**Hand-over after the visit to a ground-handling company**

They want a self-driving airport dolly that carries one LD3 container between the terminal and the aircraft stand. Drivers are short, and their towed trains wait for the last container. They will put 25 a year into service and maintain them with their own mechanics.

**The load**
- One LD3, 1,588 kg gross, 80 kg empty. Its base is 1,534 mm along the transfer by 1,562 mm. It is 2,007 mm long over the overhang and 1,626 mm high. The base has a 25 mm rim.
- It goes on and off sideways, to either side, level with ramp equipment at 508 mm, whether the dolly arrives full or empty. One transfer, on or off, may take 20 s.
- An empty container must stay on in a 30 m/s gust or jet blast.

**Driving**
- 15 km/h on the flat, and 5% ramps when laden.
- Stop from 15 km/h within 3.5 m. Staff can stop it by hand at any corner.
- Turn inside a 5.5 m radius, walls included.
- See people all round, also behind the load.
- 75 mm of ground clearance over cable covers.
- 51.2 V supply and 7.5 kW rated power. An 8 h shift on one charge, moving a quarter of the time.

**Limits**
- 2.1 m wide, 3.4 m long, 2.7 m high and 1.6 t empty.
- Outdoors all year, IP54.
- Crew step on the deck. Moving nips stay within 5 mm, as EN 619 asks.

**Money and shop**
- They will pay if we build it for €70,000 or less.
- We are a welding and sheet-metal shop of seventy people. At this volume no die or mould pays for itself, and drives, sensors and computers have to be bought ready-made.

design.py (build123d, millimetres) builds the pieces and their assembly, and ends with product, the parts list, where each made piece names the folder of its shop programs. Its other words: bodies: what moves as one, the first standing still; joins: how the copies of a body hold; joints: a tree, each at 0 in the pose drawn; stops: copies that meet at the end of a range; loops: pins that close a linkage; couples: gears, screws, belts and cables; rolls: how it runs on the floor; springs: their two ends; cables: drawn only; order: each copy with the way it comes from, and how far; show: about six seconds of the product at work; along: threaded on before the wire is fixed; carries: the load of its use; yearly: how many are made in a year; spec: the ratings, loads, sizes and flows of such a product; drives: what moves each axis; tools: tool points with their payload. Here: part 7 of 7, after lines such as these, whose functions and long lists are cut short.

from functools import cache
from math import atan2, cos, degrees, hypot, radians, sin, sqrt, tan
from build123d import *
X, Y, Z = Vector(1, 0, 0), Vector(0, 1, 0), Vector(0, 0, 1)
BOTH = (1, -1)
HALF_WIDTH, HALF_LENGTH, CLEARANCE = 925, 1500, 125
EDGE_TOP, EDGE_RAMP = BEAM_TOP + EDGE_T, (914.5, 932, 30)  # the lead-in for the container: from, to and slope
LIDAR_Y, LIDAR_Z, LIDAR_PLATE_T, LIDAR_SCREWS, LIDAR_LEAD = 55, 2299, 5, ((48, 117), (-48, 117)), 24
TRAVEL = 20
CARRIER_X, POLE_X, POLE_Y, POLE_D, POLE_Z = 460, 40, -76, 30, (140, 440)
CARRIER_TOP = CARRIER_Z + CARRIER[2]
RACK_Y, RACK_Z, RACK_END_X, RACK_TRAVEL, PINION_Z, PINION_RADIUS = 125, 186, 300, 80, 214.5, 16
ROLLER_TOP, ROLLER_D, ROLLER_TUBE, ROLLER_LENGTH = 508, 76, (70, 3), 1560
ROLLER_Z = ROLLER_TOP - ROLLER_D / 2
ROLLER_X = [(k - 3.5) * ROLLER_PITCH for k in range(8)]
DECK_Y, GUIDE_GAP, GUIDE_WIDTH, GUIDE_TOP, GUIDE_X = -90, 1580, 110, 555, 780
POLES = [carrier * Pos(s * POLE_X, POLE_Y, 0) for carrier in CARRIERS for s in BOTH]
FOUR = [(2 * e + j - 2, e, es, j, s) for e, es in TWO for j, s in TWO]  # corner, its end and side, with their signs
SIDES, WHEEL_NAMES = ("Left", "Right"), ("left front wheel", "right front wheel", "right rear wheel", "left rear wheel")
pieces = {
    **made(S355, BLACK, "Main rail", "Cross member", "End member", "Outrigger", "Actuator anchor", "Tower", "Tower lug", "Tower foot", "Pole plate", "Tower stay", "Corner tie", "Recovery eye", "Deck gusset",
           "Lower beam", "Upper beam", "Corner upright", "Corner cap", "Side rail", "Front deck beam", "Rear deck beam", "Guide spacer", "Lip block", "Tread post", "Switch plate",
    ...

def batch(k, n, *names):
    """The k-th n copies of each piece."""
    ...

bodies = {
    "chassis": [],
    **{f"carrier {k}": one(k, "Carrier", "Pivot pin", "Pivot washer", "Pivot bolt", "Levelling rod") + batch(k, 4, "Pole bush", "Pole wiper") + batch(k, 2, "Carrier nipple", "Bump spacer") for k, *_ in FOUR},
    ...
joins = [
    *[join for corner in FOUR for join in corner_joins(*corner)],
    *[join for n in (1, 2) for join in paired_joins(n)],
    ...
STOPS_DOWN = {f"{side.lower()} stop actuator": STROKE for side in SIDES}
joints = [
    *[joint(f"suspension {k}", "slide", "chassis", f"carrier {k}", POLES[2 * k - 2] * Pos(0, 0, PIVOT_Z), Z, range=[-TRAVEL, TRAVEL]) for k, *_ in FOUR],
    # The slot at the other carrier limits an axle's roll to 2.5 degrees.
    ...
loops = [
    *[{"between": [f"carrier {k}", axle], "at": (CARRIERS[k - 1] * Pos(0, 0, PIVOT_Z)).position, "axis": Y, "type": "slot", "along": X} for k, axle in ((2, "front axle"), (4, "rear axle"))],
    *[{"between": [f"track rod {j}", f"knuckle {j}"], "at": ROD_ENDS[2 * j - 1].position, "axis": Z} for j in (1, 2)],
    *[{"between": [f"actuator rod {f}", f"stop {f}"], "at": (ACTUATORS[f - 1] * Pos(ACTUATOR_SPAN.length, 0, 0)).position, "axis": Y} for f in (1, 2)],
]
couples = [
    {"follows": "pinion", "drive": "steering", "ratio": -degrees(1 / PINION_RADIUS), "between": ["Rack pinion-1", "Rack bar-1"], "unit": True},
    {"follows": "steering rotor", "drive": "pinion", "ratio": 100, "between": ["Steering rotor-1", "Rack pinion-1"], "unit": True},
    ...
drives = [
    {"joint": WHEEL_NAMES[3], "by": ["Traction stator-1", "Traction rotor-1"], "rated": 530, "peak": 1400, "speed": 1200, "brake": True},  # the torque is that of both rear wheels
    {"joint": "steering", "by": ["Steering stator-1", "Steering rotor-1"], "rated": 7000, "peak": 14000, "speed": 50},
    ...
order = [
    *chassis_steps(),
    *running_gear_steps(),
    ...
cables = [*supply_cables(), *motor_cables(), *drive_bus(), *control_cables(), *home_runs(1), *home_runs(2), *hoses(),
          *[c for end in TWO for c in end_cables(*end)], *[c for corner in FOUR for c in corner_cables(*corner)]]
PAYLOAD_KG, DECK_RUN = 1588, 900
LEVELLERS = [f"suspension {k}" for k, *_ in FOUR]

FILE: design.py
product = {
    "name": "Self-driving airport dolly",
    "yearly": 25,
    "pieces": pieces,
    "bodies": bodies,
    "joins": joins,
    "joints": joints,
    "loops": loops,
    "couples": couples,
    "drives": drives,
    "stops": [{"joint": f"suspension {k}", "at": at, "between": [striker, f"{stop}-{2 * k - 1}"]}
              for k, *_ in FOUR for at, striker, stop in ((TRAVEL, f"Bump spacer-{2 * k - 1}", "Bump stop"), (-TRAVEL, f"Carrier-{k}", "Rebound stop"))]
    + [{"joint": "steering", "at": s * RACK_TRAVEL, "between": ["Rack bar-1", "Rack housing-1"]} for s in BOTH],
    "springs": [{"copy": f"Road spring-{p}", "from": [f"carrier {(p + 1) // 2}", (pole * Pos(0, 0, CARRIER_TOP)).position], "to": ["chassis", (pole * Pos(0, 0, POLE_Z[1])).position]}
                for p, pole in enumerate(POLES, 1)],
    "rolls": {"along": -Y, "wheels": [[name, f"Tyre-{k}"] for k, name in enumerate(WHEEL_NAMES, 1)], "driven_by": WHEEL_NAMES[3]},
    "tools": [{"on": "Roller sleeve-4", "at": (ROLLER_X[3], DECK_Y, ROLLER_Z), "payload_kg": PAYLOAD_KG}],
    "carries": [{"on": batch(1, 8, "Roller sleeve"), "newtons": round(PAYLOAD_KG * 9.81)}],
    "cables": cables,
    "order": order,
    "show": [
        {"light": True, "seconds": 0.3},
        {"move": {WHEEL_NAMES[3]: 180, "steering": RACK_TRAVEL}, "seconds": 0.8},
        {"move": {WHEEL_NAMES[3]: 360, "steering": -RACK_TRAVEL}, "seconds": 1},
        {"move": {WHEEL_NAMES[3]: 480, "steering": 0}, "seconds": 0.6},
        {"move": dict.fromkeys(LEVELLERS, TRAVEL / 2), "seconds": 0.3},
        {"move": dict.fromkeys(LEVELLERS, 0), "seconds": 0.3},
        {"move": STOPS_DOWN, "seconds": 0.6},
        {"move": {"deck": DECK_RUN, "container": radians(DECK_RUN) * ROLLER_D / 2}, "seconds": 1.1},
        {"move": {"deck": 0, "container": 0}, "seconds": 1.1},
        {"move": dict.fromkeys(STOPS_DOWN, 0), "seconds": 0.6},
    ],
    "spec": {"size": [2 * EDGE_RAMP[1], 2 * HALF_LENGTH + 60, LIDAR_Z + 72], "grams": 1400000, "volts": 51.2, "watts": 7500, "run_hours": 8, "ip": 54},
}
